**Background**
A provincial plant protection service lends spraying equipment to village co-operatives. Their fields are small, often wet, and reached by narrow tracks. The service wants a six-rotor battery-powered crop spraying drone that it can buy by yearly tender and repair in its own stations. It already owns packs and chargers.

**Goals**
- Carry and spray 16 litres of liquid.
- Hover for at least 8 minutes on one pack, starting with a full tank.
- Spray a full tank in no more than 4 minutes, over a strip at least 4 m wide, from 2 to 3 m above the crop.
- Keep enough lift to come down under power with a full tank after one motor fails.
- Be folded and unfolded by one person without tools.
- Let a station change a blade, a motor or an arm with hand tools and a soldering iron.

**Constraints**
- Volume: 300 a year. A middle-priced product.
- Mass: at most 26 kg with pack and empty tank, so that two people can lift it.
- Width with rotors turning: at most 2.7 m, the width of the tracks it takes off from.
- Folded footprint: at most 1.25 by 1.1 m, for a pickup's bed.
- Packs: 44.4 V, 22 Ah, 208 x 120 x 103 mm, 5.8 kg, with leads at one short end. They are swapped in the field.
- Nozzles take standard 110 degree flat-fan tips.
- Landing: repeated touchdowns at 0.5 m/s with a full tank.
- Environment: 0 to 40 °C, dust, spray mist from common pesticides, and a gentle rinse every evening.

The designer's answer:

**What the rotors must lift**

At the mass limit the drone takes off at 26 + 16 = 42 kg, or 412 N. That is 69 N a rotor in hover. If one motor fails, the opposite one must also slow down to keep the drone level, so four rotors carry 103 N each. I size each rotor for 150 N. All six then give 900 N, 2.2 times the weight, which leaves room for gusts and steering.

**Thirty-inch propellers**

A larger disc needs less power but takes more width. With 762 mm propellers and 53 mm between tips, the rotors stand 815 mm from the centre. The span is 2 x (815 + 381) = 2,392 mm. Propellers of 34 inches with the same gap would span 2,697 mm and use up the whole 2.7 m.

A 30-inch rotor lifts 62 N at 2,700 rpm, and six of them draw about 100 A. At 69 N each that becomes 100 x (69/62)^1.5 = 117 A. Using 80% of the pack gives 22 x 0.8 x 60 / 117 = 9 minutes. With 24-inch propellers the power rises by a quarter and the time falls to about 7 minutes, which is too short.

**Motor against load**

The propeller sits directly on an outrunner wound for 100 rpm per volt, which gives 0.095 N m per ampere. Hover at 69 N takes about 2.2 N m, against 3 N m rated. The 6 N m peak needs 63 A from an 80 A controller. On four rotors each motor gives about 3.3 N m, slightly over its rating, so the pilot must land at once.

The shaft runs in two 6901 bearings. A clip and shim under the lower one pass the thrust into the stator carrier.

**Where the arms fold**

Six hinges on a circle stand as far from each other as from the centre. I put them at 420 mm, so the outer arm, 395 mm from hinge to rotor, lies just outside a side of that hexagon. At 300 mm the outer arm would be 515 mm long. Folded by the same angle, its rotor axis would end about 500 mm from the centre, so the folded drone would be larger. Arms that pull off would fold smaller, but each has leads, and four have a hose.

The arms swing 115 degrees in the horizontal plane. The rotor axes end 467 mm from the centre.

**A lock that takes up wear**

A plain sliding sleeve needs clearance, and the rotor magnifies any play. I use a union nut instead. An M48 x 2 thread pulls the two hinge faces together through a cone of 30 degrees a side. Five turns free it; then it slides back another 19 mm. The 5 mm hinge pin stands 16.8 mm to one side, which leaves the middle for the leads. Two slack turns of lead in the tube feed the fold.

**Arms in aluminium**

The inner arm is a casting that flares from a 37 mm tube to a box 58 mm wide. The box is clamped between two 2 mm plates by six M4 screws a face. Where the flare begins, full thrust gives 150 x 605 = 91 N m on 1,830 mm³, or 50 MPa. The outer tube, 35 x 1.5 mm, sees 41 MPa at its socket.

The six castings and tubes weigh about 2.4 kg. In carbon of the same sizes they would be about 1 kg lighter: 2.4 x (1 - 1.6/2.7). I accept that to keep a middle price.

**Motor and controller in one pod**

A controller in the body would need three long phase leads in every arm. Here it sits in a milled housing under its motor, and the stator's three pins plug straight into it. A slit clamp holds the pod on the tube. Two locating screws in oversize holes keep it captive while it is rolled up to 2.4 degrees to level the rotor. Three pinch screws then fix it.

**Folding blades**

A blade of 84 g, with its centre of mass about 159 mm out, pulls 0.084 x 0.159 x 450² = 2.7 kN at 4,300 rpm. I allow for 3 kN. A plain bolt would be bent by that. The blade turns on a 10 mm steel bush held at both ends, in the hub and in a strap above. The M6 screw only clamps the strap. Nylon washers and a wave spring give the folding friction.

A propeller should bear twice its top pull, or it may throw a blade. An eye 10 mm thick would then see 148 MPa at the blade's hole, against about 110 MPa for damp nylon. A collar therefore makes the eye 16 mm thick, and grooves 9 mm deep underneath keep out voids. Less the grooves, the section across the hole is 275 mm² instead of 182 mm², which gives 148 x 182/275 = 98 MPa.

**Liquid inside the rotor circle**

The discs leave a clear circle of 815 - 381 = 434 mm radius. Tank, legs and skids all stay inside it, out of the downwash. The tank hangs between the legs, with its weight shared by four leg clamps and four struts to the body. The pack lies on top in a lipped tray. It is lifted over the low front lip and slid out forwards.

A pump of 5 litres a minute feeds eight tips, two under each side and rear arm. None sits under the front arms, so the drone flies away from its own mist.

**Legs that take the touchdown**

I estimate that the gear sags 6 to 7 mm under a full drone. A touchdown at 0.5 m/s then loads it with about 3.2 times the weight, or 330 N a leg. At the saddle that is 330 x 218 = 72 N m on 363 mm³, or 200 MPa. If the drone comes down on two legs, the sag doubles and the stress reaches 336 MPa. Tube of 6061-T6 yields at about 240 MPa and would bend, so the hoops are 18 x 2 mm tube of 7075-T6, which yields near 450 MPa. It costs more and must be bent before hardening.

**Current, leads and mist**

Peak current is about 380 A for seconds. Two 8 AWG leads a pole carry it through a 250 A plug (500 A peak), which is also the isolator. A heavy copper board shares it among six sockets. The arms have no fuses of their own; each controller limits its current, but not a short in the lead before it, which could start a fire. Each arm's socket needs an 80 A fuse on the board, above the motor's 63 A and below the lead's 88 A. That need is missed. Still to be worked out are the pack's short-circuit current, a fuse that breaks it at a full pack's 12 x 4.2 = 50.4 V, and a new layout of the board: only 7 mm lies between the hole for arm 6's plus pin and the nearest one for a main lead.

The speed controllers are coated, and rubber closes the arm roots, hinges and housings. The tank is HDPE and its gaskets are FKM.

**Processes for 300 a year**

There are 1,800 inner arms, enough for investment casting. The 3,600 blades, in two hands, justify two moulds in glass-filled nylon. The tank is rotomoulded, because 300 don't pay for a blow mould. Its size scatters by about 1%, so whatever bolts to it has slotted holes. The canopy is thermoformed. Plates and struts are laser cut. Pod clamps, leg saddles and lock sleeves start as extrusions.

**Building and repair**

Hinges go onto the roots, and the roots onto the lower plate. Legs, power board and upper plate follow, then tubes and finished pods. Tank, nozzles, canopy, propellers and pack come last. Four screws from below free the canopy. A pod slides off along an open slot in its tube, but its lead must be unsoldered from the plug in the body.

**Check against the brief**

- **Volume:** met by the processes chosen. Price is not costed.
- **Payload:** 16 litres; the brim volume is to be measured on the first tank.
- **Mass:** to be weighed. The budget is 21 kg, but adding up the pieces gives about 23 kg of the 26 allowed, and leads and hoses come on top.
- **Hover:** to be tested. The sum gives 9 minutes at 42 kg, but it rests on an estimated 100 A.
- **Spray time:** eight tips pass 4.7 litres a minute at 3 bar, so 3.4 minutes; the pump's flow at that pressure is to be tested.
- **Strip width:** to be tested. The outer nozzles are 1.63 m apart, and downwash decides the rest.
- **One motor out:** lift is met, at 103 of 150 N. Control, yaw above all, is to be tested.
- **Width:** met, 2.39 m.
- **Folded size:** met, about 1.02 by 0.98 m. Folding needs no tools. Each arm swings into the room that the next one leaves, so whether one person can fold all six is to be tried.
- **Landing:** to be drop tested. By calculation the hoops don't yield in a level touchdown, at 200 of 450 MPa, or in one on two legs, at 336 of 450 MPa. Their fatigue at the saddles over repeated touchdowns must still be worked out.
- **Pack and tips:** the tray fits a pack of 208 x 120 x 103 mm, and the nozzle caps take standard 110 degree tips. The buyer must still say whether his packs can give 380 A for seconds and take our plug.
- **Environment:** heat, dust, mist and rinsing are to be tested, since the motors are open to the air.
- **Repair:** met for blades, and for motors if stocked whole, since stator and magnets are bonded into carrier and bell. An outer arm comes off once its leads and any hose are freed and its hinge pin is driven out, but its tube is bonded to the hinge, so stations must stock the two as one spare. How to change an inner arm is not worked out yet: on four of them the leg hoops cover some root screws.

I know of these weak spots. Full thrust needs a charged pack, about 47 V under load. I estimate 49 MPa at the blade's hole at top speed, against about 110 MPa for damp nylon, and blades need an overspeed test. Twice the top pull gives 98 MPa. That leaves only a tenth, so damp blades at 40 °C must also hold in a pull test at 2 x 3 = 6 kN. The arm's first bending mode is near 22 Hz, which the rotors cross at 1,320 rpm while starting. A lock that is only hand tight may let the hinge faces part slightly at full thrust; that too is to be tested. Keeping them shut takes at least 150 x 395 / 22.8 = 2,600 N from the sleeve. With friction of 0.1 in thread and cone that is about 19 N m, more than most hands can give. Unless the test shows that slight parting does no harm, the sleeve needs a fold-out lever.

The model that follows doesn't yet have the arm fuses, and it can't be released until it has them.

design.py (build123d, millimetres) builds the pieces and their assembly, and ends with product, the parts list, where each made piece names the folder of its shop programs. Its other words: bodies: what moves as one, the first standing still; joins: how the copies of a body hold; joints: a tree, each at 0 in the pose drawn; holds_by: the pair that keeps a setting, or hand, or load; stops: copies that meet at the end of a range; cables: drawn only; order: each copy with the way it comes from, and how far; show: about six seconds of the product at work; comes_out: pulls right out; carries: the load of its use; yearly: how many are made in a year; spec: the ratings, loads, sizes and flows of such a product; drives: what moves each axis; tools: tool points with their payload; balances: it walks, flies, swims or balances. Part 1 of 4:

FILE: design.py
"""Six-rotor crop spraying drone, 16 litres. The nose points to -Y; arms 1 to 6 count anticlockwise from +X."""
import functools
import math

from build123d import *


def sin(a):
    return math.sin(math.radians(a))


def cos(a):
    return math.cos(math.radians(a))


def tan(a):
    return math.tan(math.radians(a))


# ---------------------------------------------------------------- sizes
# Skeleton
ARMS, ARM_Z, HINGE_R, ROTOR_R = 6, 535, 420, 815
ROTOR_ANGLES = (92, 150, 43, 92, 147, 32)
SPRAY_ARMS = 4  # the side and rear arms carry nozzles
FOLD, BLADE_FOLD, MAST_FOLD = 115, 96, 76.5
LEAD_IN, SLIP = 0.5, 0.06
M3_CLEAR, M4_CLEAR, M6_CLEAR = 3.4, 4.5, 6.6
MAIN_LEAD, ARM_LEAD, AUX_LEAD, SIGNAL_LEAD, LAMP_LEAD = 6.5, 4.2, 2, 2.6, 1.4  # the first two are 8 and 12 AWG silicone leads
SEAL_BITE, LEAD_BITE = 0.4, 0.2  # by which a rubber bung is too large on each side, and its holes too small across

# Canopy, heights from the arms' axis; its corners are the centres of the rounded edges
CANOPY_FLAT, CANOPY_WALL, CANOPY_EDGE, CANOPY_DRAFT = 140, 1.6, 5, 3
CANOPY_RIM, CANOPY_EAVE, CANOPY_LIP = -25, 39, 2.5
CANOPY_ROOF = (62, 55)
CANOPY_SPINE = [(32, -62, 70), (32, 76, 70), (67, -62, 59), (67, 76, 57), (73, -62, 46), (73, 76, 46),
                (32, -128, 38), (67, -109, 38), (32, 128, 38), (62, 112, 38)]
NOTCH_W, NOTCH_TOP, NOTCH_R = 65, 26.3, 4
SEAL_W, SEAL_TOP, SEAL_T, SEAL_X = 67.4, 27.6, 8, 134
RIM_STRIP = (2.5, 3)  # foam round the lower plate, squeezed by a third under the canopy's lip
LUG_ANGLES, LUG_SHIFT, LUG_W, LUG_H, LUG_IN, LUG_SCREW_R = (30, 150, 210, 330), 20, 18, 14, 124, 131
CAMERA_W, CAMERA_Z, CAMERA_SCREW_X, CAMERA_LEAD_X = 22, 8, 7, -31

# Centre body
PLATE_T, LOWER_FLAT, UPPER_FLAT, UPPER_LOBE, UPPER_SCALLOP, OPENING_D = 2, 139, 130, 31, 100, 122
GROMMET_Y, GROMMET_HOLE, LEAD_TIE_Y, LEAD_Z, MAIN_PITCH = 112, 24, 64, 13.6, 7
HUB_PORTS, HUB_LEAD_Y, PUMP_LEAD_Y = (2, 6, -2, -6), 2, -5  # pump, flow meter, radar and antenna; their rows in the rear grommet
POST_X, POST_Y, POST_LOW, POST_HIGH, POST_STUD = 32, 18.5, 10, 30, 8
BOARD_FLAT, BOARD_T, SOCKET_R, SOCKET_PITCH, SOCKET_HOLE = 46, 4, 33, 10.9, 3.8
XT90, XT90_GRIP, XT90_TABS = (21, 21, 10.2), 10, (9.4, 18.9)  # the socket's size, how far the plug enters, and the places of its solder tabs
SOCKET_PLUS = -1  # the side of the arm on which its socket has plus; the key is on the minus side
AUX_X, AUX_Y, AUX_PITCH, MAIN_X, MAIN_YS, MAIN_HOLE = 8, 14, 5, 7, (-21, -7), 5  # XT30 sockets, and two pads a pole for the main leads
MAIN_SIZE = (36, 19, 20)
KEY_D, KEY_L, KEY_Y = 4, 14, 5.5  # the main plug's key is longer than its pins, so that they can't touch with the poles reversed
DECK_L, DECK_W, DECK_T, PAD_T, TAPE_T = 76, 49, 2, 3, 1
CONTROLLER, MODULE, MODULE_R = (54, 40, 16), (34, 42, 14), 79
RECEIVER_ANGLE, HUB_ANGLE, POWER_ANGLE = 270, 90, 150

# Arm root, along the arm from the centre
ROOT_W, ROOT_H, ROOT_D, ROOT_WALL = 58, 44, 37, 2
ROOT_IN, FLARE_FROM, FLARE_TO, ROOT_STEP, ROOT_END = 68, 148, 210, 340, 377
ROOT_SCREW_X, ROOT_SCREWS = 98, [(x, y) for x in (-20, 0, 20) for y in (-14, 14)]  # 18 kN on an all-metal stack, against 2.3 kN of shear
INSERT_L, INSERT_W, INSERT_T = 50, 37, 6
TUBE_D, TUBE_WALL, TUBE_PAST = 35, 1.5, 22  # full thrust lifts a rotor 6 mm, at 50 MPa
PLATE_TOP = ROOT_H / 2 + PLATE_T
BOARD_Z = POST_LOW - ROOT_H / 2
DECK_Z = BOARD_Z + BOARD_T + POST_HIGH

# Folding joint, along the arm from its split face. The sleeve is a union nut: it screws onto the tongue and draws the fork in by a cone, face on face
SOCKET_D, SOCKET_BORE, SOCKET_DEPTH, FORK_L, TONGUE_L = 41, 35.2, ROOT_END - ROOT_STEP, HINGE_R - ROOT_STEP, 50
CROSS_BOLT_IN, CROSS_BOLT_HOLE, SOCKET_LUG_IN, SOCKET_LUG = 24, 5.3, 15, (17, 8, 3.5)  # places from the socket's mouth
SLEEVE_D, SLEEVE_CORE, SLEEVE_RIBS, SLEEVE_FROM, SLEEVE_TO, RIBS_FROM, RIBS_TO = 56, 53, 20, -40, 15, -35, 6
SLEEVE_BORE, LAND_D, LOCK_D, LOCK_PITCH, LOCK_FROM, LOCK_TRAVEL = 46, 45.6, 48, 2, 5, 29  # M48 x 2
CONE_X, CONE_ANGLE, WAIST_X, WAIST_BORE, SKIRT_BORE = -13, 30, -23, 41.7, 49.5
PIN_D, PIN_L, PIN_SPOT, KNUCKLE_R, TONGUE_W, POCKET_Y, POCKET_R = 5, 22, 6, 6, 12, 8.5, 2.2
HINGE_WEB, HINGE_ROOM, CABLE_WAY, CABLE_EDGE, HINGE_LEAD_Z = TONGUE_L - SOCKET_DEPTH, 33, (28, 12), 2, 7  # an XT90 plug passes on edge
RING_D, RING_CORD, RING_X, RING_GROOVE = 39, 1.5, -20, 2  # a greased O-ring, squeezed 10%, keeps the sleeve from shaking loose
PIN_Y, FORK_BOLT_X, TONGUE_BOLT_X = LAND_D / 2 - KNUCKLE_R, CROSS_BOLT_IN - FORK_L, TONGUE_L - CROSS_BOLT_IN
COIL_FROM, COIL_R, COIL_PITCH, COIL_TURNS = 90, 12.5, 80, 2  # slack for the 34 mm of lead that the fold draws out
POCKET_DEPTH = KNUCKLE_R * tan(FOLD / 2)  # the pockets' edges stop the fold

# Pod, from where the rotor's axis meets the tube's
CLAMP_FROM, CLAMP_TO, CLAMP_D, CLAMP_TOP, FLANGE_T, POD_W, SLIT = -38, 39, 41, 20, 3.5, 48, 2
EAR_W, FOOT_L, FOOT_W, FOOT_TOP, FOOT_BOTTOM, PINCH_PITCH, PINCH_Z = 12, 56, 36, -28, -32, 23, -24
POD_SCREW_PITCH, ACCESS_D, LOCATOR_X, SIGHT_X, LENS_SCREW_X = (40, 38), 6.5, -8, 7, 31
LOCATOR_HOLE = 4.5  # the pod stays captive, and rolls 2.4 degrees each way to be levelled before it is pinched
WIRE_HOLE, WIRE_SLOT_X, WIRE_SLOT_W, SUPPLY_Y, THIN_LEAD_X = 23, -3, 13, 3.2, 6.5
PHASE_X, PHASE_YS, PHASE_PIN, PHASE_PIN_END, PHASE_SLOT, ROOF_SLOT = 30, (-5, 0, 5), 3.5, 30, (16, 5), (20, 8)  # 3.5 mm bullet contacts
REBATE_W, REBATE_DEPTH, HOUSING_GASKET_T = 1, 1.2, 1.5  # the rim closes metal on metal beside the gasket
HOUSING_FROM, HOUSING_TO, HOUSING_TOP, HOUSING_R, COVER_T = -66, CLAMP_TO, 41, 4, 1.5
HOUSING_WALL, ROOF_T, BOSS_R, COVER_SCREW_X, PILOT_D, MOTOR_PCD = 2, 3, 4, -61, 28, 38
HOUSING_Z = CLAMP_TOP + COVER_T
ESC_Z, ESC_HOLES, ESC_THREAD, M3_SUNK = 27, [(-54, -8), (-54, 8)], 6, 6.72
LENS_FROM, LENS_TO, LENS_D, LAMP_SEAT, LAMP_D, LAMP_T, LAMP_PITCH = 24, 57, 40, 43, 29.8, 1.6, 4

# Motor
MOTOR_D, BAND_FROM, BAND_TO, MOTOR_TOP, BELL_UNDER, VENTS, VENT_W = 89, 46, 67.5, 72, 69.5, 18, 8
STATOR_D, STATOR_Z, STATOR_H, STATOR_BORE, YOKE_BORE, AIR_GAP = 81, 47, 18, 32, 86, 0.4
SHAFT_D, BEARING_D, BEARING_W, LOWER_BEARING_Z, UPPER_BEARING_Z = 12, 24, 6, 39, 59  # 6901 bearings
SHAFT_END, SHAFT_HEAD_D, SHAFT_HEAD_H, SHIM_T, CLIP_D, CLIP_T = 35, 14, 3, 0.5, 9, 1.1  # DIN 6799 groove
DISH_D, DISH_T, CARRIER_FLANGE_D, BELL_BOSS_D, BELL_BOSS_Z = 70, 2.5, 47, 42, 66.5
PRELOAD_GAP = 1  # for the wave spring under the upper bearing
CLIP_Z = LOWER_BEARING_Z - SHIM_T - CLIP_T

# Propeller; a blade's row: distance from its bolt, leading edge, trailing edge, thickness, angle (30 x 9 inch)
BLADE_ROOT_D, BLADE_ROOT_T, BLADE_NECK, BLADE_BOLT_R, BLADE_DRAFT, BLADE_CAMBER, WASHER_T = 30, 10, 16, 30, 1, 0.055, 0.5
BLADE_RISE = 2  # the aerofoil stands above the eye's middle, so that its pull cancels the thrust's bending of the eye
BLADE_EYE_D, BLADE_EYE_T = 29, 16  # a collar thickens the eye, which must bear twice the blade's 3 kN
# The bush is a hollow pin that takes the blade's 3 kN in double shear, in hub and strap; the bolt only clamps the strap onto its end
BLADE_BOLT, BUSH_D, BUSH_FLANGE_D, BUSH_FLANGE_T, BUSH_SPIGOT, BUSH_FIT, BLADE_HOLE = 6, 10, 13, 1.5, 2, 0.03, 10.2
WASHER_D, BLADE_SPRING_GAP = 28, 0.7  # a wave spring gives the folding friction
CORING_R, CORING_W, CORING_DEPTH, CORING_END = 9, 2, 9, 24  # grooves under the thick root, along the pull, keep voids out of it
BLADE_ROWS = [(30, 17, -17, 6.2, 7), (50, 20, -25, 5.5, 16), (72, 24, -41, 4.6, 18), (97, 25, -47, 4.4, 16), (135, 25, -45, 4.2, 12.5),
              (190, 22, -39, 3.8, 9.5), (245, 18, -31, 3.2, 7.5), (300, 15, -23, 2.6, 6.3), (335, 13, -18, 2.2, 5.7), (351, 10, -16, 1.8, 5.5)]
HUB_EAR_TOP, HUB_SEAT, HUB_BLOCK, HUB_EARS, HUB_SCREW_PITCH, STRAP_T, STRAP_W = 77, 78, (28, 18), (24, 41), (14, 32), 5, 18
BLADE_Z = HUB_SEAT + WASHER_T + BLADE_EYE_T / 2
HUB_TOP = HUB_SEAT + 2 * WASHER_T + BLADE_EYE_T + BLADE_SPRING_GAP

# Drop rod and nozzle, in the pod's frame
ROD_D, ROD_WALL, ROD_TOP, ROD_END, ROD_SLOT_Z, ROD_SLOT = 16, 2, -40, -195, -92, (28, 9)
ROD_FLANGE_D, ROD_FLANGE_T, ROD_SOCKET_D, ROD_SOCKET_END, ROD_SCREW_PITCH = 40, 4, 22, -74, (20, 24)
FLANGE_SLOT = (M3_CLEAR + SLIT / 2, M3_CLEAR)  # the screws follow the pod clamp's feet inward as its slit is pinched
FLANGE_SLOT_PITCH = (ROD_SCREW_PITCH[0], ROD_SCREW_PITCH[1] - SLIT / 2)
NOZZLE_Y, NOZZLE_Z, COUPLING_AT, COUPLING_SLOPE = 22, -262, (-44, 0, -64), 28
CUP_SCREW_X, CUP_SCREW_Z = -14, 9  # the nozzle body's pinch screw
TIP_D, TIP_FLANGE_T = 11, 2
ROOT_TIE_R, ROOT_TIE_DROP, TUBE_TIE_R, TUBE_TIE_DROP, HOSE_D, SUCTION_D = 265, 36, 617, 26, 8, 12

# Landing gear
LEG_D, LEG_WALL, LEG_Y, LEG_LEAN, LEG_BEND, LEG_SEAT = 18, 2, 65, 22, 36, 11.5
SKID_X, SKID_Z, SKID_L, SKID_WALL, FOOT_SLEEVE_L = 310, 13, 524, 1.5, 115
TEE_D, TEE_L, TEE_H, TEE_SCREW_Z, CORE_DRAFT = 23.5, 44, 42, 30, 0.5
SADDLE_X, SADDLE_L, SADDLE_W, SADDLE_H, SADDLE_GAP, SADDLE_PITCH = 83, 36, 18, 13, 1, 27
HOOP_Z = ARM_Z - PLATE_TOP - SADDLE_H
LEG_L = (HOOP_Z - SKID_Z) / cos(LEG_LEAN) - LEG_SEAT  # to the corner of the bend
P_WALL, P_WIDTH, P_EARS, P_LUG, P_BOLT, P_REACH = 2.5, 12, 16, 18, 9, 14  # pinch clamps; bolt and reach from the tube's surface
TAB_W, TAB_T, TAB_BACK, TAB_PITCH, TAB_L = 10, 8, 5, 16, 29
HOOD_Z, HOOD_W, HOOD_H, HOOD_BOSS, HOOD_SHIFT = 168, 60, 18, 3, (11, -12)
RADAR_SIZE, RADAR_PITCH, RADAR_DROP, RADAR_GRIP, RADAR_LEAD_X = (50, 36, 9), (42, 28), 15, 3, 11
TAB_Y = (P_EARS + TAB_W) / 2

# Antenna mast
MAST_R, MAST_D, MAST_FOOT_H, MAST_SEAT, MAST_TOP, HEEL_ANGLE = 238, 6, 22, 8, 72, 25
ANTENNA_D, ANTENNA_H = 54, 13
MAST_WASHER_T, DISC_D, DISC_T, DISC_H = 0.8, 10, 0.5, 0.6  # two disc springs, 0.75 high when free, press the foot on a nylon washer with 240 N

# Tank; each ring: height, half width, front, its half width, rear, its half width (centres of the rounded edges)
TANK_WALL, TANK_EDGE, TANK_PARTING, TANK_DECK, TANK_FLOOR = 3, 12, 278, 357, 186
TANK_RINGS = [(TANK_FLOOR + TANK_EDGE, 100, -176, 58, 100, 52), (236, 132, -224, 84, 160, 52), (TANK_PARTING, 142, -248, 104, 226, 54),
              (290, 139, -240, 100, 226, 52), (TANK_DECK - TANK_EDGE, 112, -134, 90, 220, 40)]
TANK_WAIST = (-100, 70)
WING_TOP, RIDGE_TOP, RIB_EDGE, SUMP_FLOOR = 296, 367, 8, 174
TANK_WING = [(170, -92, TANK_PARTING), (170, 88, TANK_PARTING), (165, -88, WING_TOP - RIB_EDGE), (165, 84, WING_TOP - RIB_EDGE),
             (120, -128, TANK_PARTING), (104, 112, TANK_PARTING), (120, -120, WING_TOP - RIB_EDGE), (104, 106, WING_TOP - RIB_EDGE),
             (124, -85, 234), (124, 64, 234)]
TANK_RIDGE = [(98, -105, RIDGE_TOP - RIB_EDGE), (124, -70, RIDGE_TOP - RIB_EDGE), (129, -35, RIDGE_TOP - RIB_EDGE), (129, 50, RIDGE_TOP - RIB_EDGE),
              (96, 125, RIDGE_TOP - RIB_EDGE), (80, -125, 338), (74, 124, 338), (104, -168, 324), (136, -95, 296), (136, 62, 296), (94, 130, 310)]
TANK_LEDGE = [(80, -130, 353), (100, -130, 353), (80, 110, 353), (100, 110, 353), (88, -162, 326), (78, -125, 330), (78, 110, 330)]  # a step inside each ridge
TANK_SUMP = [(22, -130, SUMP_FLOOR + RIB_EDGE), (22, -86, SUMP_FLOOR + RIB_EDGE), (48, -160, 200), (48, -40, 200)]
FILLER_Y, FILLER_D, FILLER_TOP, FILLER_PITCH, FILLER_THREAD = 174, 80, 380, 3, 14
OUTLET_Y, OUTLET_D, OUTLET_END, OUTLET_PITCH, OUTLET_THREAD = -108, 32, 156, 2, 12  # M32 x 2
NECK_FLANGE, NECK_FLANGE_T, NECK_SPIGOT = 6, 3, 2
OUTLET_CAP_D, OUTLET_CAP_H, PORT_D, PORT_PITCH, PORT_THREAD = 40, 13, 13.16, 1.337, 8  # the port is G 1/4, on the cap's axis
ELBOW_DROP, ELBOW_REACH, SUCTION_GRIP = 14, 30, 16  # the elbow swivels toward the pump, wherever the cap stops
GASKET_T, GASKET_GAP, STRAINER_T, STRAINER_D, STRAINER_RIM, FILLER_BORE, OUTLET_BORE = 2, 1.7, 1.5, 22, 25, 68, 24
NUT_D, NUT_DEPTH, NUT_FLANGE, NUT_FLANGE_D = 9, 10, 3, 13  # the tank's blind inserts
SHRINK_SLOT = (8, M4_CLEAR)  # what is screwed to the tank allows for 1% of scatter in its size
NOSE_NUT_X, NOSE_NUT_STEPS, NOSE_NUT_D, NOSE_NUT_L, DECK_NUT_X, DECK_NUT_Y = 32, (13, 30), 5, 6, 22, -120
TRAY_T, TRAY_PITCH, MAT_T, BATTERY, BELT_Y, BELT_W, BELT_T = 2, (84, 120), 5, (120, 208, 103), 82, 25, 1.5
LIP_PAD, LIP_PLAY = (10, 84, 1.5), 2  # rubber keeps the lips off the pack's wrap
TRAY_LIPS = [(0, 120, 18), (90, 90, 32), (180, 120, 18), (270, 90, 15)]  # direction, length, height; the pack is lifted over the front lip
PUMP_AT, PUMP_PITCH, PUMP_PORT = (20, 55), (64, 70), (50, -15, -30)
METER_AT, METER_D, METER_HOLES = (-76, PUMP_AT[1] + PUMP_PORT[1]), 34, [(-17, -17), (17, 17)]
TRAY_Z = TANK_DECK + NUT_FLANGE
BATTERY_Z = TRAY_Z + TRAY_T + MAT_T
TAB_Z = WING_TOP + NUT_FLANGE + TAB_T / 2
CLAMP_Z = TAB_Z + (LEG_D / 2 + P_BOLT) * sin(LEG_LEAN)
TAB_X = SKID_X - (CLAMP_Z - SKID_Z) * tan(LEG_LEAN) - (LEG_D / 2 + P_BOLT) * cos(LEG_LEAN)

# Tank hangers: two struts in a V between a rail under the body and a foot on the tank
STRUT_LEAN, STRUT_T, STRUT_W, STRUT_EYE, STRUT_LOW_Y, STRUT_HIGH_Y, HANGER_Y = 25, 6, 7, 12, 9, 42, 10
ANGLE_T, ANGLE_TOE, ANGLE_HEEL, ANGLE_HOLE, ANGLE_EAR, ANGLE_END = 3, 7, 12, 14, 20, 7
EAR_X, EAR_Z = ANGLE_HEEL + ANGLE_HOLE * sin(STRUT_LEAN), ANGLE_HOLE * cos(STRUT_LEAN)
STRUT_RISE = (ARM_Z - PLATE_TOP - RIDGE_TOP - NUT_FLANGE - 2 * EAR_Z) / cos(STRUT_LEAN)
STRUT_L = math.hypot(STRUT_RISE, STRUT_HIGH_Y - STRUT_LOW_Y)
HANGER_X = POST_X + 2 * EAR_X + STRUT_RISE * sin(STRUT_LEAN)

X, Y, Z = Vector(1, 0, 0), Vector(0, 1, 0), Vector(0, 0, 1)
STANDING = (Align.CENTER, Align.CENTER, Align.MIN)
HANGING = (Align.CENTER, Align.CENTER, Align.MAX)


# ---------------------------------------------------------------- features that many pieces share
def grid(pitch, x=0, y=0):
    return [(x + i * pitch[0] / 2, y + j * pitch[1] / 2) for i in (-1, 1) for j in (-1, 1)]


def polar(r, angle, across=0):
    return r * cos(angle) - across * sin(angle), r * sin(angle) + across * cos(angle)


def peg(at, way, d, length, mode=Mode.ADD):
    add(Solid.make_cylinder(d / 2, length, Plane(origin=at, z_dir=way)), mode=mode)


def bore(at, way, d, depth):
    peg(at, way, d, depth, Mode.SUBTRACT)


def cross_hole(at, way, d, length):
    bore(Vector(at) - way * length / 2, way, d, length)


def turn(profile, axis=Axis.Z, mode=Mode.ADD):
    """Revolves a profile of (diameter, place along the axis)."""
    points = [(d / 2, 0, s) if axis == Axis.Z else (s, -d / 2, 0) for d, s in profile]
    revolve(Face(Wire.make_polygon(points)), axis, mode=mode)


def make_ring(outside, inside, height):
    with BuildPart() as ring:
        with BuildSketch():
            Circle(outside / 2)
            Circle(inside / 2, mode=Mode.SUBTRACT)
        extrude(amount=height)
    return ring.part


def make_bung(slot, holes, thickness):
    """Rubber that fills a slot, and grips what passes its holes: (y, diameter)."""
    with BuildPart() as bung:
        with BuildSketch():
            SlotOverall(*(size + 2 * SEAL_BITE for size in slot), rotation=90)
            for y, d in holes:
                with Locations((0, y)):
                    Circle((d - LEAD_BITE) / 2, mode=Mode.SUBTRACT)
        extrude(amount=thickness)
    return bung.part


# ---------------------------------------------------------------- sculpted bodies
def rounded_hull(corners, radius):
    """A faceted body with rounded edges: the hull of the corners, grown by the radius."""
    with BuildPart(mode=Mode.PRIVATE) as hull:
        ConvexPolyhedron(corners)
        offset(amount=radius, kind=Kind.ARC)
    return hull.part


def both_sides(corners):
    return [(side * x, y, z) for x, y, z in corners for side in (1, -1)]


def twelve_corners(flat, z):
    return [(flat / cos(15) * cos(15 + 30 * k), flat / cos(15) * sin(15 + 30 * k), z) for k in range(12)]


@functools.cache
def canopy_body(inset=0):
    """The canopy as a full body that runs on below its rim, or the room inside it."""
    def ring(z, more=0):
        return twelve_corners(CANOPY_FLAT - CANOPY_EDGE + more - (z - CANOPY_RIM) * tan(CANOPY_DRAFT), z)
    with BuildPart(mode=Mode.PRIVATE) as body:
        add(rounded_hull(ring(CANOPY_RIM - 12) + ring(CANOPY_EAVE) + twelve_corners(*CANOPY_ROOF), CANOPY_EDGE - inset))
        add(rounded_hull(both_sides(CANOPY_SPINE), CANOPY_EDGE - inset))
        add(rounded_hull(ring(CANOPY_RIM - 20, CANOPY_LIP) + ring(CANOPY_RIM + 1, CANOPY_LIP), CANOPY_EDGE - inset))
    return body.part


@functools.cache
def tank_body(inset=0):
    """The tank's facets, wings, ridges, ledges and sump, or the room inside them."""
    corners = [p for z, half, front, nose, rear, tail in TANK_RINGS for p in ((nose, front, z), (half, TANK_WAIST[0], z), (half, TANK_WAIST[1], z), (tail, rear, z))]
    with BuildPart(mode=Mode.PRIVATE) as body:
        add(rounded_hull(both_sides(corners), TANK_EDGE - inset))
        add(rounded_hull(both_sides(TANK_WING), RIB_EDGE - inset))
        add(rounded_hull(both_sides(TANK_SUMP), RIB_EDGE - inset))
        for rib in (rounded_hull(TANK_RIDGE, RIB_EDGE - inset), rounded_hull(TANK_LEDGE, RIB_EDGE - inset)):
            add(rib)
            add(rib.mirror(Plane.YZ))
    return body.part


def root_section(x, width, height, d, roundness):
    """A section of the arm root, between its box with barrelled sides (roundness 0) and its round end (1)."""
    a, b = width / 2, height / 2
    box = [(a, 0), (a - 1, b - 5), (a - 2.7, b - 1.4), (a - 6, b), (0, b)]
    quarter = [(y + (d / 2 * cos(t) - y) * roundness, z + (d / 2 * sin(t) - z) * roundness) for (y, z), t in zip(box, (0, 30, 42, 54, 90))]
    half = quarter + [(-y, z) for y, z in quarter[3:0:-1]]
    ring = [(x, y, z) for y, z in half] + [(x, -y, -z) for y, z in half]
    spans = [(ring[k], ring[(k + 1) % 16], ring[(k + 2) % 16]) for k in range(1, 16, 2)]
    return Face(Wire([Edge.make_line(p, r) if abs(p[2] - q[2]) < 1e-6 else Edge.make_three_point_arc(p, q, r) for p, q, r in spans]))


def root_flare(wall, d):
    return [root_section(FLARE_FROM + (FLARE_TO - FLARE_FROM) * k / 5, ROOT_W - 2 * wall, ROOT_H - 2 * wall, d, 1 - (1 - k / 5) ** 2) for k in range(6)]


@functools.cache
def root_body():
    with BuildPart(mode=Mode.PRIVATE) as body:
        extrude(root_section(ROOT_IN, ROOT_W, ROOT_H, ROOT_D, 0), FLARE_FROM - ROOT_IN, dir=(1, 0, 0))
        loft(root_flare(0, ROOT_D))
        extrude(root_section(FLARE_TO, ROOT_W, ROOT_H, ROOT_D, 1), ROOT_STEP - FLARE_TO, dir=(1, 0, 0))
        extrude(Face(Wire.make_circle(TUBE_D / 2, Plane.YZ.offset(ROOT_STEP))), ROOT_END - ROOT_STEP, dir=(1, 0, 0))
    return body.part


@functools.cache
def root_room(past=1):
    """The bore of the arm root, which narrows before the spigot."""
    neck, spigot = ROOT_D - 2 * ROOT_WALL, TUBE_D - 2 * ROOT_WALL
    flare = root_flare(ROOT_WALL, neck)
    with BuildPart(mode=Mode.PRIVATE) as room:
        extrude(flare[0], FLARE_FROM - ROOT_IN + past, dir=(-1, 0, 0))
        loft(flare)
        extrude(flare[-1], ROOT_STEP - 12 - FLARE_TO, dir=(1, 0, 0))
        turn([(0, ROOT_STEP - 12), (neck, ROOT_STEP - 12), (spigot, ROOT_STEP - 4), (spigot, ROOT_END + 8), (0, ROOT_END + 8)], Axis.X)
    return room.part


def blade_outlines():
    """For each station: the upper and the lower line of the blade's section, from the leading to the trailing edge."""
    shares, swell = (0, 0.04, 0.12, 0.3, 0.55, 0.8, 1), (0, 0.48, 0.8, 1, 0.82, 0.42, 0)
    r, t, land = BLADE_ROOT_D / 2, BLADE_ROOT_T / 2, 0.9
    lines = [[[(BLADE_NECK, half * (1 - 2 * s), z) for s in shares] for half, z in ((r - 2 * t * tan(BLADE_DRAFT), t), (r, -t))]]
    for x, lead, trail, thick, angle in BLADE_ROWS:
        def point(s, f, side):
            y = lead + (trail - lead) * s
            camber = 4 * BLADE_CAMBER * (lead - trail) * (s * (1 - s) - 0.15) * min(angle / 16 + x / 300, 1)
            return x, y - 0.04 * side * (1 - 2 * s), BLADE_RISE + y * tan(angle) + camber + side * (land + (thick - land) * f) / 2
        lines.append([[point(s, f, side) for s, f in zip(shares, swell)] for side in (1, -1)])
    return lines


def blade_sections():
    steps = [0, 0.06, 0.15, 0.33, 0.57, 0.81, 1]
    return [Face(Wire([Edge.make_spline([Vector(p) for p in upper], parameters=steps), Edge.make_line(upper[-1], lower[-1]),
                       Edge.make_spline([Vector(p) for p in lower], parameters=steps), Edge.make_line(lower[0], upper[0])])) for upper, lower in blade_outlines()]


# ---------------------------------------------------------------- centre body
ROOT_HOLES = [polar(ROOT_SCREW_X + x, 360 / ARMS * k, y) for k in range(ARMS) for x, y in ROOT_SCREWS]
POST_HOLES = grid((2 * POST_X, 2 * POST_Y))
SADDLE_PLACES = grid((2 * SADDLE_X, 2 * LEG_Y))
SADDLE_HOLES = [(x, y + side * SADDLE_PITCH / 2) for x, y in SADDLE_PLACES for side in (-1, 1)]
LUG_PLACES = [(angle, side * LUG_SHIFT) for angle, side in zip(LUG_ANGLES, (-1, 1, -1, 1))]
LUG_HOLES = [polar(LUG_SCREW_R, *place) for place in LUG_PLACES]
TIE_HOLES = [(0, -LEAD_TIE_Y), (0, LEAD_TIE_Y)]
NOSE = Plane(origin=(0, -CANOPY_FLAT + (CAMERA_Z - CANOPY_RIM) * tan(CANOPY_DRAFT), CAMERA_Z), x_dir=X, z_dir=(0, -cos(CANOPY_DRAFT), sin(CANOPY_DRAFT)))
NOSE_HOLES = [(-CAMERA_SCREW_X, 2.4), (CAMERA_SCREW_X, 2.4), (CAMERA_LEAD_X, 5)]


def make_canopy():
    with BuildPart() as canopy:
        add(canopy_body())
        add(canopy_body(CANOPY_WALL), mode=Mode.SUBTRACT)
        split(bisect_by=Plane.XY.offset(CANOPY_RIM))
        with BuildSketch(*[Plane.YZ.rotated((0, 0, 360 / ARMS * k)).offset(UPPER_FLAT) for k in range(ARMS)]):
            with Locations((0, NOTCH_TOP)):
                RectangleRounded(NOTCH_W, 2 * ROOT_H, NOTCH_R, align=(Align.CENTER, Align.MAX))
        extrude(amount=20, mode=Mode.SUBTRACT)
        for x, d in NOSE_HOLES:
            cross_hole(NOSE.origin + X * x, NOSE.z_dir, d, 8)
    return canopy.part


def lug_outline():
    """The lug's back lies on the canopy's leaning wall."""
    low, high = -ROOT_H / 2, LUG_H - ROOT_H / 2
    return [(LUG_IN, low), *[(CANOPY_FLAT - CANOPY_WALL - (z - CANOPY_RIM) * tan(CANOPY_DRAFT), z) for z in (low, high)], (LUG_IN, high)]


def make_canopy_lug():
    with BuildPart() as lug:
        with BuildSketch(Plane.XZ):
            Polygon(*lug_outline(), align=None)
        extrude(amount=LUG_W / 2, both=True)
        bore((LUG_SCREW_R, 0, -ROOT_H / 2), Z, 5, LUG_H)  # for an M4 heat-set insert
    return lug.part


def lower_outline(more=0):
    with BuildSketch(mode=Mode.PRIVATE) as outline:
        RegularPolygon(LOWER_FLAT + more, 12, major_radius=False, rotation=15)
        fillet(outline.vertices(), 6 + more)
    return outline.sketch


def make_lower_plate():
    with BuildPart() as plate:
        with BuildSketch():
            add(lower_outline())
            with Locations(ROOT_HOLES + POST_HOLES + SADDLE_HOLES + LUG_HOLES + TIE_HOLES):
                Circle(M4_CLEAR / 2, mode=Mode.SUBTRACT)
            with Locations((0, GROMMET_Y), (0, -GROMMET_Y)):
                Circle(GROMMET_HOLE / 2, mode=Mode.SUBTRACT)
        extrude(amount=PLATE_T)
    return plate.part


def make_upper_plate():
    lobe = [(UPPER_FLAT, 0, -UPPER_LOBE), (UPPER_FLAT, 0, UPPER_LOBE), (UPPER_SCALLOP, 30, -20), (UPPER_SCALLOP, 30, 20)]
    with BuildPart() as plate:
        with BuildSketch() as outline:
            Polygon(*[polar(r, 360 / ARMS * k + angle, across) for k in range(ARMS) for r, angle, across in lobe], align=None)
            fillet(outline.vertices(), 6)
            Circle(OPENING_D / 2, mode=Mode.SUBTRACT)
            with Locations(ROOT_HOLES):
                Circle(M4_CLEAR / 2, mode=Mode.SUBTRACT)
        extrude(amount=PLATE_T)
    return plate.part


def make_controller_deck():
    with BuildPart() as deck:
        with BuildSketch():
            RectangleRounded(DECK_L, DECK_W, 6)
            with Locations(POST_HOLES):
                Circle(M4_CLEAR / 2, mode=Mode.SUBTRACT)
        extrude(amount=DECK_T)
    return deck.part


def make_pad(size, thickness):
    with BuildPart() as pad:
        with BuildSketch():
            RectangleRounded(size[0] - 4, size[1] - 4, 3)
        extrude(amount=thickness)
    return pad.part


def make_controller_pad():
    return make_pad(CONTROLLER, PAD_T)


def make_module_pad():
    return make_pad(MODULE, TAPE_T)


def make_camera_gasket():
    with BuildPart() as gasket:
        with BuildSketch():
            RectangleRounded(CAMERA_W, CAMERA_W, 3)
            with GridLocations(2 * CAMERA_SCREW_X, 0, 2, 1):
                Circle(3 / 2, mode=Mode.SUBTRACT)
        extrude(amount=TAPE_T)
    return gasket.part


def make_power_board():
    with BuildPart() as board:
        with BuildSketch():
            RegularPolygon(BOARD_FLAT, 12, major_radius=False, rotation=15)
            with Locations(POST_HOLES):
                Circle(4.3 / 2, mode=Mode.SUBTRACT)
            with Locations([(side * MAIN_X, y) for side in (-1, 1) for y in MAIN_YS]):
                Circle(MAIN_HOLE / 2, mode=Mode.SUBTRACT)
            with PolarLocations(SOCKET_R, ARMS), GridLocations(0, SOCKET_PITCH, 1, 2):
                Circle(SOCKET_HOLE / 2, mode=Mode.SUBTRACT)
            with PolarLocations(SOCKET_R + XT90_TABS[0], ARMS), GridLocations(0, XT90_TABS[1], 1, 2):
                SlotOverall(1.4, 0.6, mode=Mode.SUBTRACT)
            with Locations((AUX_X, AUX_Y), (-AUX_X, AUX_Y)), GridLocations(AUX_PITCH, 0, 2, 1):
                Circle(1.8 / 2, mode=Mode.SUBTRACT)
        extrude(amount=BOARD_T)
    return board.part


# ---------------------------------------------------------------- arm
def make_arm_root():
    with BuildPart() as root:
        add(root_body())
        add(root_room(), mode=Mode.SUBTRACT)
        for x, y in ROOT_SCREWS:
            cross_hole((ROOT_SCREW_X + x, y, 0), Z, M4_CLEAR, 2 * ROOT_H)
        cross_hole((HINGE_R + FORK_BOLT_X, 0, 0), Y, CROSS_BOLT_HOLE, ROOT_W)
    return root.part


def insert_outline():
    with BuildSketch(mode=Mode.PRIVATE) as outline:
        RectangleRounded(INSERT_L, INSERT_W, 4)
        RectangleRounded(INSERT_L - 12, INSERT_W - 18, 4, mode=Mode.SUBTRACT)
    return outline.sketch


def make_root_insert():
    with BuildPart() as insert:
        extrude(insert_outline(), -INSERT_T)
        for x, y in ROOT_SCREWS:
            bore((x, y, 0), -Z, 4, INSERT_T)
    return insert.part


def make_root_seal():
    with BuildPart() as seal:
        with BuildSketch() as outline:
            with Locations((0, SEAL_TOP)):
                Rectangle(SEAL_W, SEAL_TOP + ROOT_H / 2, align=(Align.CENTER, Align.MAX))
            fillet(outline.vertices().group_by(Axis.Y)[-1], NOTCH_R)
            add(Plane.YZ.to_local_coords(root_section(0, ROOT_W, ROOT_H, ROOT_D, 0)), mode=Mode.SUBTRACT)
            Rectangle(ROOT_W - 4, ROOT_H, align=(Align.CENTER, Align.MAX), mode=Mode.SUBTRACT)
        extrude(amount=SEAL_T)
    return seal.part


def on_cone(d):
    """The point of the lock's cone at that diameter."""
    return d, CONE_X - (LAND_D - d) / 2 / tan(CONE_ANGLE)


# Profiles of the hinge halves, from the socket's mouth: (diameter, place along the arm)
FORK_OUTSIDE = [(SOCKET_D - 2, -FORK_L), (SOCKET_D, 1 - FORK_L), on_cone(SOCKET_D), on_cone(LAND_D), (LAND_D, KNUCKLE_R)]
FORK_INSIDE = [(SOCKET_BORE + 1, -FORK_L), (SOCKET_BORE, LEAD_IN - FORK_L), (SOCKET_BORE, SOCKET_DEPTH - FORK_L), (HINGE_ROOM, SOCKET_DEPTH - FORK_L), (HINGE_ROOM, -HINGE_WEB)]
TONGUE_OUTSIDE = [(SOCKET_D - 2, TONGUE_L), (SOCKET_D, TONGUE_L - 1), (SOCKET_D, SLEEVE_TO), (LOCK_D - 2, SLEEVE_TO), (LOCK_D, SLEEVE_TO - 1),
                  (LOCK_D, LOCK_FROM), (LAND_D, LOCK_FROM - 1), (LAND_D, -KNUCKLE_R)]
TONGUE_INSIDE = [(SOCKET_BORE + 1, TONGUE_L), (SOCKET_BORE, TONGUE_L - LEAD_IN), (SOCKET_BORE, HINGE_WEB)]
FORK_POCKETS = [(-TONGUE_W / 2, TONGUE_W / 2)]
TONGUE_POCKETS = [(TONGUE_W / 2 - 0.05, LAND_D), (-LAND_D, 0.05 - TONGUE_W / 2)]


def hinge_half(outside, inside, pockets, way, pin_hole, bolt_x):
    """A turned barrel whose end is cut back to the split face, but for a round knuckle beside the leads' way."""
    with BuildPart() as half:
        turn(outside + [(0, -way * KNUCKLE_R), (0, way * HINGE_WEB)] + inside[::-1], Axis.X)
        with BuildSketch():
            with Locations((-way * KNUCKLE_R, 0)):
                Rectangle(2 * KNUCKLE_R, 2 * LAND_D)
            with Locations((0, PIN_Y)):
                Circle(KNUCKLE_R, mode=Mode.SUBTRACT)
        extrude(amount=LAND_D, both=True, mode=Mode.SUBTRACT)
        with BuildSketch(Plane.YZ):
            SlotOverall(*CABLE_WAY, rotation=90)
        extrude(amount=way * HINGE_WEB, mode=Mode.SUBTRACT)
        fillet(half.faces().filter_by(Plane.YZ).sort_by_distance((0, 0, 0))[0].inner_wires()[0].edges(), CABLE_EDGE)
        with BuildSketch(Plane.YZ):
            for low, high in pockets:
                with Locations((POCKET_Y, low)):
                    RectangleRounded(LAND_D, high - low, POCKET_R, align=Align.MIN)
        extrude(amount=POCKET_DEPTH, both=True, mode=Mode.SUBTRACT)
        cross_hole((0, PIN_Y, 0), Z, pin_hole, LAND_D)
        cross_hole((bolt_x, 0, 0), Y, CROSS_BOLT_HOLE, LAND_D)
    return half.part


FORK_PIN_HOLE, TONGUE_PIN_HOLE = PIN_D - 0.02, PIN_D + 0.03  # the ISO 2338 pin is pressed in the ears and runs in the tongue


def make_hinge_fork():
    with BuildPart() as fork:
        add(hinge_half(FORK_OUTSIDE, FORK_INSIDE, FORK_POCKETS, -1, FORK_PIN_HOLE, FORK_BOLT_X))
        turn([(d, RING_X + side * RING_GROOVE / 2) for d, side in ((RING_D, -1), (RING_D, 1), (LAND_D, 1), (LAND_D, -1))], Axis.X, Mode.SUBTRACT)
        bore((0, PIN_Y, PIN_L / 2), Z, PIN_SPOT, LAND_D)
    return fork.part


def make_hinge_tongue():
    with BuildPart() as tongue:
        add(hinge_half(TONGUE_OUTSIDE, TONGUE_INSIDE, TONGUE_POCKETS, 1, TONGUE_PIN_HOLE, TONGUE_BOLT_X))
        split(bisect_by=Plane.XZ.offset(-LAND_D / 2))  # the folded arm stops on this flat, not on the thread
    return tongue.part


def make_hinge_seal():
    """It shuts the root against the arm, and is slit to its holes to go round the leads."""
    return make_bung(CABLE_WAY, [(-HINGE_LEAD_Z, ARM_LEAD), (0, SIGNAL_LEAD), (HINGE_LEAD_Z, ARM_LEAD)], SEAL_T / 2)


def sleeve_outline():
    with BuildSketch(mode=Mode.PRIVATE) as outline:
        Circle(SLEEVE_D / 2)
        with PolarLocations(SLEEVE_D / 2 + 1.3, SLEEVE_RIBS):
            Circle(2.5, mode=Mode.SUBTRACT)
    return outline.sketch


SLEEVE_SKIRT = [(SKIRT_BORE + 1, SLEEVE_FROM), (SKIRT_BORE, SLEEVE_FROM + LEAD_IN), (SKIRT_BORE, WAIST_X), (WAIST_BORE + 1, WAIST_X), (WAIST_BORE, WAIST_X + LEAD_IN)]
SLEEVE_SEAT = [on_cone(WAIST_BORE), on_cone(SLEEVE_BORE)]
SLEEVE_RELIEF = [(LOCK_D + 0.4, LOCK_FROM - 2 * LOCK_PITCH), (LOCK_D + 0.4, LOCK_FROM)]
SLEEVE_INSIDE = SLEEVE_SKIRT + SLEEVE_SEAT + [(SLEEVE_BORE, SLEEVE_RELIEF[0][1])] + SLEEVE_RELIEF + [(LOCK_D, LOCK_FROM), (LOCK_D, SLEEVE_TO)]
SLEEVE_ENDS = [[(SLEEVE_CORE - 1, end), (SLEEVE_CORE, end + way * LEAD_IN), (SLEEVE_CORE, ribs), (SLEEVE_D + 1, ribs + way * 2)]
               for end, ribs, way in ((SLEEVE_FROM, RIBS_FROM, 1), (SLEEVE_TO, RIBS_TO, -1))]


def make_lock_sleeve():
    with BuildPart() as sleeve:
        extrude(Plane.YZ.offset(SLEEVE_FROM) * sleeve_outline(), SLEEVE_TO - SLEEVE_FROM)
        turn(SLEEVE_INSIDE + SLEEVE_ENDS[1] + SLEEVE_ENDS[0][::-1], Axis.X, Mode.INTERSECT)
    return sleeve.part


TUBE_FROM, TUBE_BOLT_X = HINGE_R + HINGE_WEB - ROTOR_R, HINGE_R + TONGUE_BOLT_X - ROTOR_R


def make_arm_tube():
    with BuildPart() as tube:
        peg((TUBE_FROM, 0, 0), X, TUBE_D, TUBE_PAST - TUBE_FROM)
        bore((TUBE_FROM, 0, 0), X, TUBE_D - 2 * TUBE_WALL, TUBE_PAST - TUBE_FROM)
        cross_hole((TUBE_BOLT_X, 0, 0), Y, CROSS_BOLT_HOLE, 2 * TUBE_D)
        cross_hole((LOCATOR_X, 0, 0), Y, LOCATOR_HOLE, 2 * TUBE_D)
        with BuildSketch():  # open to the end, so that a wired pod slides on and off
            SlotCenterPoint((TUBE_PAST, 0), (WIRE_SLOT_X, 0), WIRE_SLOT_W)
        extrude(amount=TUBE_D, mode=Mode.SUBTRACT)
    return tube.part


# ---------------------------------------------------------------- pod
POD_HOLES = grid(POD_SCREW_PITCH)
COVER_HOLES = [(COVER_SCREW_X, side * POD_SCREW_PITCH[1] / 2) for side in (-1, 1)]
MOTOR_HOLES = [polar(MOTOR_PCD / 2, 45 + 90 * k) for k in range(4)]
PINCH_XS = (-PINCH_PITCH, 0, PINCH_PITCH)
CLAMP_BORE, HOUSING_THREAD = TUBE_D + SLIP, 8


def pod_clamp_outline():
    """Ring, top flange, ears and feet, across the tube."""
    with BuildSketch(mode=Mode.PRIVATE) as outline:
        Circle(CLAMP_D / 2)
        with Locations((0, CLAMP_TOP)):
            Rectangle(POD_W, FLANGE_T, align=(Align.CENTER, Align.MAX))
            Rectangle(POD_W, FLANGE_T, align=(Align.CENTER, Align.MIN), mode=Mode.SUBTRACT)
            Rectangle(30, CLAMP_TOP, align=(Align.CENTER, Align.MAX))
        with Locations((0, FOOT_BOTTOM)):
            Rectangle(EAR_W, -FOOT_BOTTOM, align=(Align.CENTER, Align.MIN))
            Rectangle(FOOT_W, FOOT_TOP - FOOT_BOTTOM, align=(Align.CENTER, Align.MIN))
        fillet([v for v in outline.vertices() if abs(v.Y) > 1], 0.8)
    return outline.sketch


def make_pod_clamp():
    with BuildPart() as clamp:
        extrude(Plane.YZ.offset(CLAMP_FROM) * pod_clamp_outline(), CLAMP_TO - CLAMP_FROM)
        turn([(0, CLAMP_FROM), (CLAMP_BORE + 1, CLAMP_FROM), (CLAMP_BORE, CLAMP_FROM + LEAD_IN), (CLAMP_BORE, CLAMP_TO), (0, CLAMP_TO)], Axis.X, Mode.SUBTRACT)
        with Locations((FOOT_L, 0, -CLAMP_D / 2), (-FOOT_L, 0, -CLAMP_D / 2)):
            Box(FOOT_L, 2 * POD_W, 20, align=HANGING, mode=Mode.SUBTRACT)
        Box(200, SLIT, 40, align=HANGING, mode=Mode.SUBTRACT)
        for x, y in POD_HOLES:  # the driver's way to the housing screws opens the windows in the ring
            bore((x, y, CLAMP_TOP - FLANGE_T), -Z, ACCESS_D, 60)
            bore((x, y, CLAMP_TOP), -Z, M3_CLEAR, FLANGE_T)
        for x, y in grid(ROD_SCREW_PITCH):
            bore((x, y, FOOT_BOTTOM), Z, 3, FOOT_TOP - FOOT_BOTTOM)
        for x in PINCH_XS:
            bore((x, 0, PINCH_Z), Y, M3_CLEAR, EAR_W)
            bore((x, 0, PINCH_Z), -Y, 3, EAR_W)
        for x in (LOCATOR_X, SIGHT_X, LENS_SCREW_X):
            cross_hole((x, 0, 0), Y, 3, POD_W)
        bore((0, 0, 0), Z, WIRE_HOLE, CLAMP_TOP)
    return clamp.part


def housing_outline(inset=0):
    with BuildSketch(mode=Mode.PRIVATE) as outline:
        with Locations(((HOUSING_FROM + HOUSING_TO) / 2, 0)):
            RectangleRounded(HOUSING_TO - HOUSING_FROM - 2 * inset, POD_W - 2 * inset, HOUSING_R)
    return outline.sketch


def housing_pocket(more=0):
    with BuildSketch(mode=Mode.PRIVATE) as pocket:
        with Locations(((HOUSING_FROM + HOUSING_TO) / 2, 0)):
            Rectangle(HOUSING_TO - HOUSING_FROM - 2 * HOUSING_WALL, POD_W - 2 * HOUSING_WALL)
        with Locations(POD_HOLES + COVER_HOLES):
            Rectangle(2 * BOSS_R, 2 * BOSS_R, mode=Mode.SUBTRACT)
        fillet(pocket.vertices(), 3.3)
        if more:
            offset(amount=more)
    return pocket.sketch


def make_controller_housing():
    with BuildPart() as housing:
        extrude(Plane.XY.offset(HOUSING_Z) * housing_outline(), HOUSING_TOP - HOUSING_Z)
        chamfer(housing.edges().group_by(Axis.Z)[-1], LEAD_IN)
        extrude(Plane.XY.offset(HOUSING_Z) * housing_pocket(), HOUSING_TOP - ROOF_T - HOUSING_Z, mode=Mode.SUBTRACT)
        extrude(Plane.XY.offset(HOUSING_Z) * housing_pocket(REBATE_W), REBATE_DEPTH, mode=Mode.SUBTRACT)
        with BuildSketch(Plane.XY.offset(HOUSING_TOP)):
            with Locations(MOTOR_HOLES):
                Circle(M4_CLEAR / 2)
            with Locations((PHASE_X, 0)):
                SlotOverall(*ROOF_SLOT, rotation=90)
        extrude(amount=-ROOF_T, mode=Mode.SUBTRACT)
        turn([(0, HOUSING_Z), (PILOT_D, HOUSING_Z), (PILOT_D, HOUSING_TOP - LEAD_IN), (PILOT_D + 1, HOUSING_TOP), (0, HOUSING_TOP)], mode=Mode.SUBTRACT)
        with Locations([(x, y, HOUSING_TOP) for x, y in ESC_HOLES]):
            CounterSinkHole(M3_CLEAR / 2, M3_SUNK / 2, ROOF_T + 1, 90)
        for x, y in POD_HOLES + COVER_HOLES:
            bore((x, y, HOUSING_Z), Z, 3, HOUSING_THREAD)
            bore((x, y, HOUSING_Z), Z, 2.5, HOUSING_THREAD + 2)
    return housing.part


def make_housing_cover():
    with BuildPart() as cover:
        with BuildSketch():
            add(housing_outline())
            Circle(WIRE_HOLE / 2, mode=Mode.SUBTRACT)
            with Locations(POD_HOLES + COVER_HOLES):
                Circle(M3_CLEAR / 2, mode=Mode.SUBTRACT)
        extrude(amount=COVER_T)
    return cover.part


def make_housing_gasket():
    """It lines the whole cover, and is threaded on the controller's leads before their plug is soldered."""
    with BuildPart() as gasket:
        with BuildSketch():
            add(housing_pocket(REBATE_W - 0.1))
            for x, pitch, count, d in ((0, 2 * SUPPLY_Y, 2, ARM_LEAD), (THIN_LEAD_X, LAMP_PITCH, 2, LAMP_LEAD), (-THIN_LEAD_X, 0, 1, SIGNAL_LEAD)):
                with Locations((x, 0)), GridLocations(0, pitch, 1, count):
                    Circle((d - LEAD_BITE) / 2, mode=Mode.SUBTRACT)
        extrude(amount=HOUSING_GASKET_T)
    return gasket.part


def make_phase_seal():
    return make_bung(ROOF_SLOT, [(y, PHASE_PIN - SEAL_BITE) for y in PHASE_YS], ROOF_T)


LENS_ROOM = [(0, LENS_FROM), (31, LENS_FROM), (30.2, LAMP_SEAT), (28.4, LAMP_SEAT), (27.6, LENS_TO - 5), (23, LENS_TO - 2.5), (0, LENS_TO - 2.5)]

def lens_body():
    """Spigot, ribbed dome with a ring on its face, and the tab that lights downward."""
    with BuildPart(mode=Mode.PRIVATE) as body:
        turn([(0, LENS_FROM), (TUBE_D - 0.5, LENS_FROM), (TUBE_D - 0.15, CLAMP_TO), (LENS_D, CLAMP_TO), (LENS_D - 0.1, CLAMP_TO + 3), (35, CLAMP_TO + 3.5),
              (33.6, LENS_TO - 4.5), (27, LENS_TO - 0.6), (15, LENS_TO - 0.6), (13, LENS_TO), (9, LENS_TO), (7, LENS_TO - 0.6), (0, LENS_TO - 0.6)], Axis.X)
        for k in range(8):
            add(Solid.make_cone(2.2, 1.2, 12, Plane(origin=(CLAMP_TO + 1, *polar(17, 22.5 + 45 * k)), z_dir=X)))
        with BuildSketch(Plane.YZ.offset(CLAMP_TO)):
            with Locations((0, -25)):
                RectangleRounded(18, 18, 4)
        extrude(amount=2.5, taper=2)
    return body.part


def make_lamp_lens():
    with BuildPart() as lens:
        add(lens_body())
        turn(LENS_ROOM, Axis.X, Mode.SUBTRACT)
        cross_hole((LENS_SCREW_X, 0, 0), Y, M3_CLEAR, POD_W)
    return lens.part


def make_lamp_board():
    with BuildPart() as board:
        Cylinder(LAMP_D / 2, LAMP_T, align=STANDING)
    return board.part


# ---------------------------------------------------------------- motor and propeller
CARRIER_TOP = UPPER_BEARING_Z + BEARING_W
CARRIER_BELOW = [(PILOT_D - 0.65, LOWER_BEARING_Z), (PILOT_D - 0.05, LOWER_BEARING_Z + 0.3), (PILOT_D - 0.05, HOUSING_TOP), (DISH_D - 3, HOUSING_TOP), (DISH_D, HOUSING_TOP + 1.5)]
CARRIER_ABOVE = [(STATOR_BORE - 1.05, CARRIER_TOP), (STATOR_BORE - 0.05, CARRIER_TOP - LEAD_IN), (STATOR_BORE - 0.05, STATOR_Z), (CARRIER_FLANGE_D, STATOR_Z),
                 (CARRIER_FLANGE_D, HOUSING_TOP + DISH_T), (DISH_D, HOUSING_TOP + DISH_T)]
# Each bearing has one tight ring and is pressed by that ring alone: the lower into the carrier (M7, shaft g5), the upper onto the shaft (m5, seat H7)
CARRIER_BORE, BEARING_FIT = BEARING_D - 3, 0.01
CARRIER_SEATS = [[(d + 0.6, mouth), (d, mouth + way * 0.3), (d, mouth + way * depth), (CARRIER_BORE, mouth + way * depth)]
                 for d, mouth, way, depth in ((BEARING_D - BEARING_FIT, LOWER_BEARING_Z, 1, BEARING_W), (BEARING_D + BEARING_FIT, CARRIER_TOP, -1, BEARING_W + PRELOAD_GAP))]


def carrier_slots():
    with BuildSketch(mode=Mode.PRIVATE) as slots:
        with PolarLocations(PHASE_X, 8):
            SlotOverall(*PHASE_SLOT, rotation=90)
    return slots.sketch


def make_stator_carrier():
    with BuildPart() as carrier:
        turn(CARRIER_BELOW + CARRIER_ABOVE[::-1] + CARRIER_SEATS[1] + CARRIER_SEATS[0][::-1])
        extrude(Plane.XY.offset(HOUSING_TOP) * carrier_slots(), DISH_T, mode=Mode.SUBTRACT)
        for x, y in MOTOR_HOLES:
            bore((x, y, HOUSING_TOP), Z, 4, STATOR_Z - HOUSING_TOP)
    return carrier.part


BELL_SPIGOT = [(YOKE_BORE - 0.66, CARRIER_TOP), (YOKE_BORE - 0.06, CARRIER_TOP + 0.3), (YOKE_BORE - 0.06, BAND_TO), (MOTOR_D, BAND_TO)]
BELL_RIM = [(MOTOR_D - 2, MOTOR_TOP), (MOTOR_D, MOTOR_TOP - 1)]
BELL_ROOM_D, BELL_NOSE_D = 82.5, 15.5  # the nose bears on the inner ring only


def bell_vents():
    with BuildSketch(mode=Mode.PRIVATE) as vents:
        with PolarLocations(YOKE_BORE / 2, VENTS):
            Rectangle(10, VENT_W)
    return vents.sketch


def make_motor_bell():
    with BuildPart() as bell:
        turn(BELL_SPIGOT + BELL_RIM[::-1] + [(SHAFT_D + 0.6, MOTOR_TOP), (SHAFT_D, MOTOR_TOP - 0.3), (SHAFT_D, CARRIER_TOP), (BELL_NOSE_D, CARRIER_TOP),
             (BELL_NOSE_D, BELL_BOSS_Z), (BELL_BOSS_D, BELL_BOSS_Z), (BELL_BOSS_D, BELL_UNDER), (BELL_ROOM_D, BELL_UNDER), (BELL_ROOM_D, CARRIER_TOP)])
        extrude(Plane.XY.offset(BELL_UNDER) * bell_vents(), CARRIER_TOP - BELL_UNDER, mode=Mode.SUBTRACT)
        for x, y in grid(HUB_SCREW_PITCH):
            bore((x, y, MOTOR_TOP), -Z, 3, MOTOR_TOP - BELL_BOSS_Z)
    return bell.part


SHAFT_PRESS = 0.04  # ground, in a reamed hole
SHAFT_SHANK = [(SHAFT_D - 1, SHAFT_END), (SHAFT_D - BEARING_FIT, SHAFT_END + LEAD_IN), (SHAFT_D - BEARING_FIT, UPPER_BEARING_Z - 1), (SHAFT_D + BEARING_FIT, UPPER_BEARING_Z),
               (SHAFT_D + BEARING_FIT, CARRIER_TOP + 0.2), (SHAFT_D + SHAFT_PRESS, CARRIER_TOP + 1), (SHAFT_D + SHAFT_PRESS, MOTOR_TOP),
               (SHAFT_HEAD_D - 0.04, MOTOR_TOP), (SHAFT_HEAD_D - 0.04, MOTOR_TOP + SHAFT_HEAD_H - LEAD_IN), (SHAFT_HEAD_D - 1.04, MOTOR_TOP + SHAFT_HEAD_H)]
CLIP_GROOVE = (CLIP_Z, CLIP_Z + CLIP_T + 0.05)


def make_motor_shaft():
    with BuildPart() as shaft:
        turn([(0, SHAFT_END)] + SHAFT_SHANK + [(0, MOTOR_TOP + SHAFT_HEAD_H)])
        turn([(CLIP_D, CLIP_GROOVE[0]), (SHAFT_HEAD_D, CLIP_GROOVE[0]), (SHAFT_HEAD_D, CLIP_GROOVE[1]), (CLIP_D, CLIP_GROOVE[1])], mode=Mode.SUBTRACT)
    return shaft.part


def hub_outline(ears):
    """Two round blade seats on a bar, with or without the ears for the screws."""
    with BuildSketch(mode=Mode.PRIVATE) as outline:
        Rectangle(2 * BLADE_BOLT_R, HUB_BLOCK[1])
        with Locations((BLADE_BOLT_R, 0), (-BLADE_BOLT_R, 0)):
            Circle(WASHER_D / 2)
        if ears:
            RectangleRounded(*HUB_EARS, 4)
        fillet([v for v in outline.vertices() if abs(abs(v.Y) - HUB_BLOCK[1] / 2) < 0.01], 4.2)
    return outline.sketch


def make_propeller_hub():
    with BuildPart() as hub:
        extrude(Plane.XY.offset(MOTOR_TOP) * hub_outline(True), HUB_EAR_TOP - MOTOR_TOP)
        extrude(Plane.XY.offset(HUB_EAR_TOP) * hub_outline(False), HUB_SEAT - HUB_EAR_TOP)
        with Locations((0, 0, HUB_SEAT)):
            Box(*HUB_BLOCK, HUB_TOP - HUB_SEAT, align=STANDING)
        turn([(0, MOTOR_TOP), (SHAFT_HEAD_D + 1, MOTOR_TOP), (SHAFT_HEAD_D, MOTOR_TOP + LEAD_IN), (SHAFT_HEAD_D, HUB_TOP), (0, HUB_TOP)], mode=Mode.SUBTRACT)
        for side in (-1, 1):
            bore((side * BLADE_BOLT_R, 0, MOTOR_TOP), Z, BUSH_D, HUB_SEAT - MOTOR_TOP)
            bore((side * BLADE_BOLT_R, 0, MOTOR_TOP), Z, BUSH_FLANGE_D + 1, BUSH_FLANGE_T)
        for x, y in grid(HUB_SCREW_PITCH):
            bore((x, y, MOTOR_TOP), Z, M3_CLEAR, HUB_EAR_TOP - MOTOR_TOP)
    return hub.part


def make_hub_strap():
    with BuildPart() as strap:
        with BuildSketch():
            SlotCenterToCenter(2 * BLADE_BOLT_R, STRAP_W)
            with Locations((BLADE_BOLT_R / 2, 0), (-BLADE_BOLT_R / 2, 0)):
                SlotOverall(14, 8, mode=Mode.SUBTRACT)
            with GridLocations(BLADE_BOLT_R, 0, 3, 1):
                Circle(M6_CLEAR / 2, mode=Mode.SUBTRACT)
        extrude(amount=STRAP_T)
        for side in (-1, 1):
            bore((side * BLADE_BOLT_R, 0, 0), Z, BUSH_D, BUSH_SPIGOT)
    return strap.part


BUSH_TOP, BUSH_END = HUB_TOP + BUSH_SPIGOT, MOTOR_TOP + 0.1
BUSH_OUTSIDE = [(BUSH_D - BUSH_FIT - 2 * LEAD_IN, BUSH_TOP), (BUSH_D - BUSH_FIT, BUSH_TOP - LEAD_IN), (BUSH_D - BUSH_FIT, HUB_SEAT), (BUSH_D + BUSH_FIT, HUB_SEAT - LEAD_IN),
                (BUSH_D + BUSH_FIT, MOTOR_TOP + BUSH_FLANGE_T), (BUSH_FLANGE_D, MOTOR_TOP + BUSH_FLANGE_T), (BUSH_FLANGE_D, BUSH_END)]


def make_blade_bush():
    with BuildPart() as bush:
        turn(BUSH_OUTSIDE + [(BLADE_BOLT, BUSH_END), (BLADE_BOLT, BUSH_TOP)])
    return bush.part
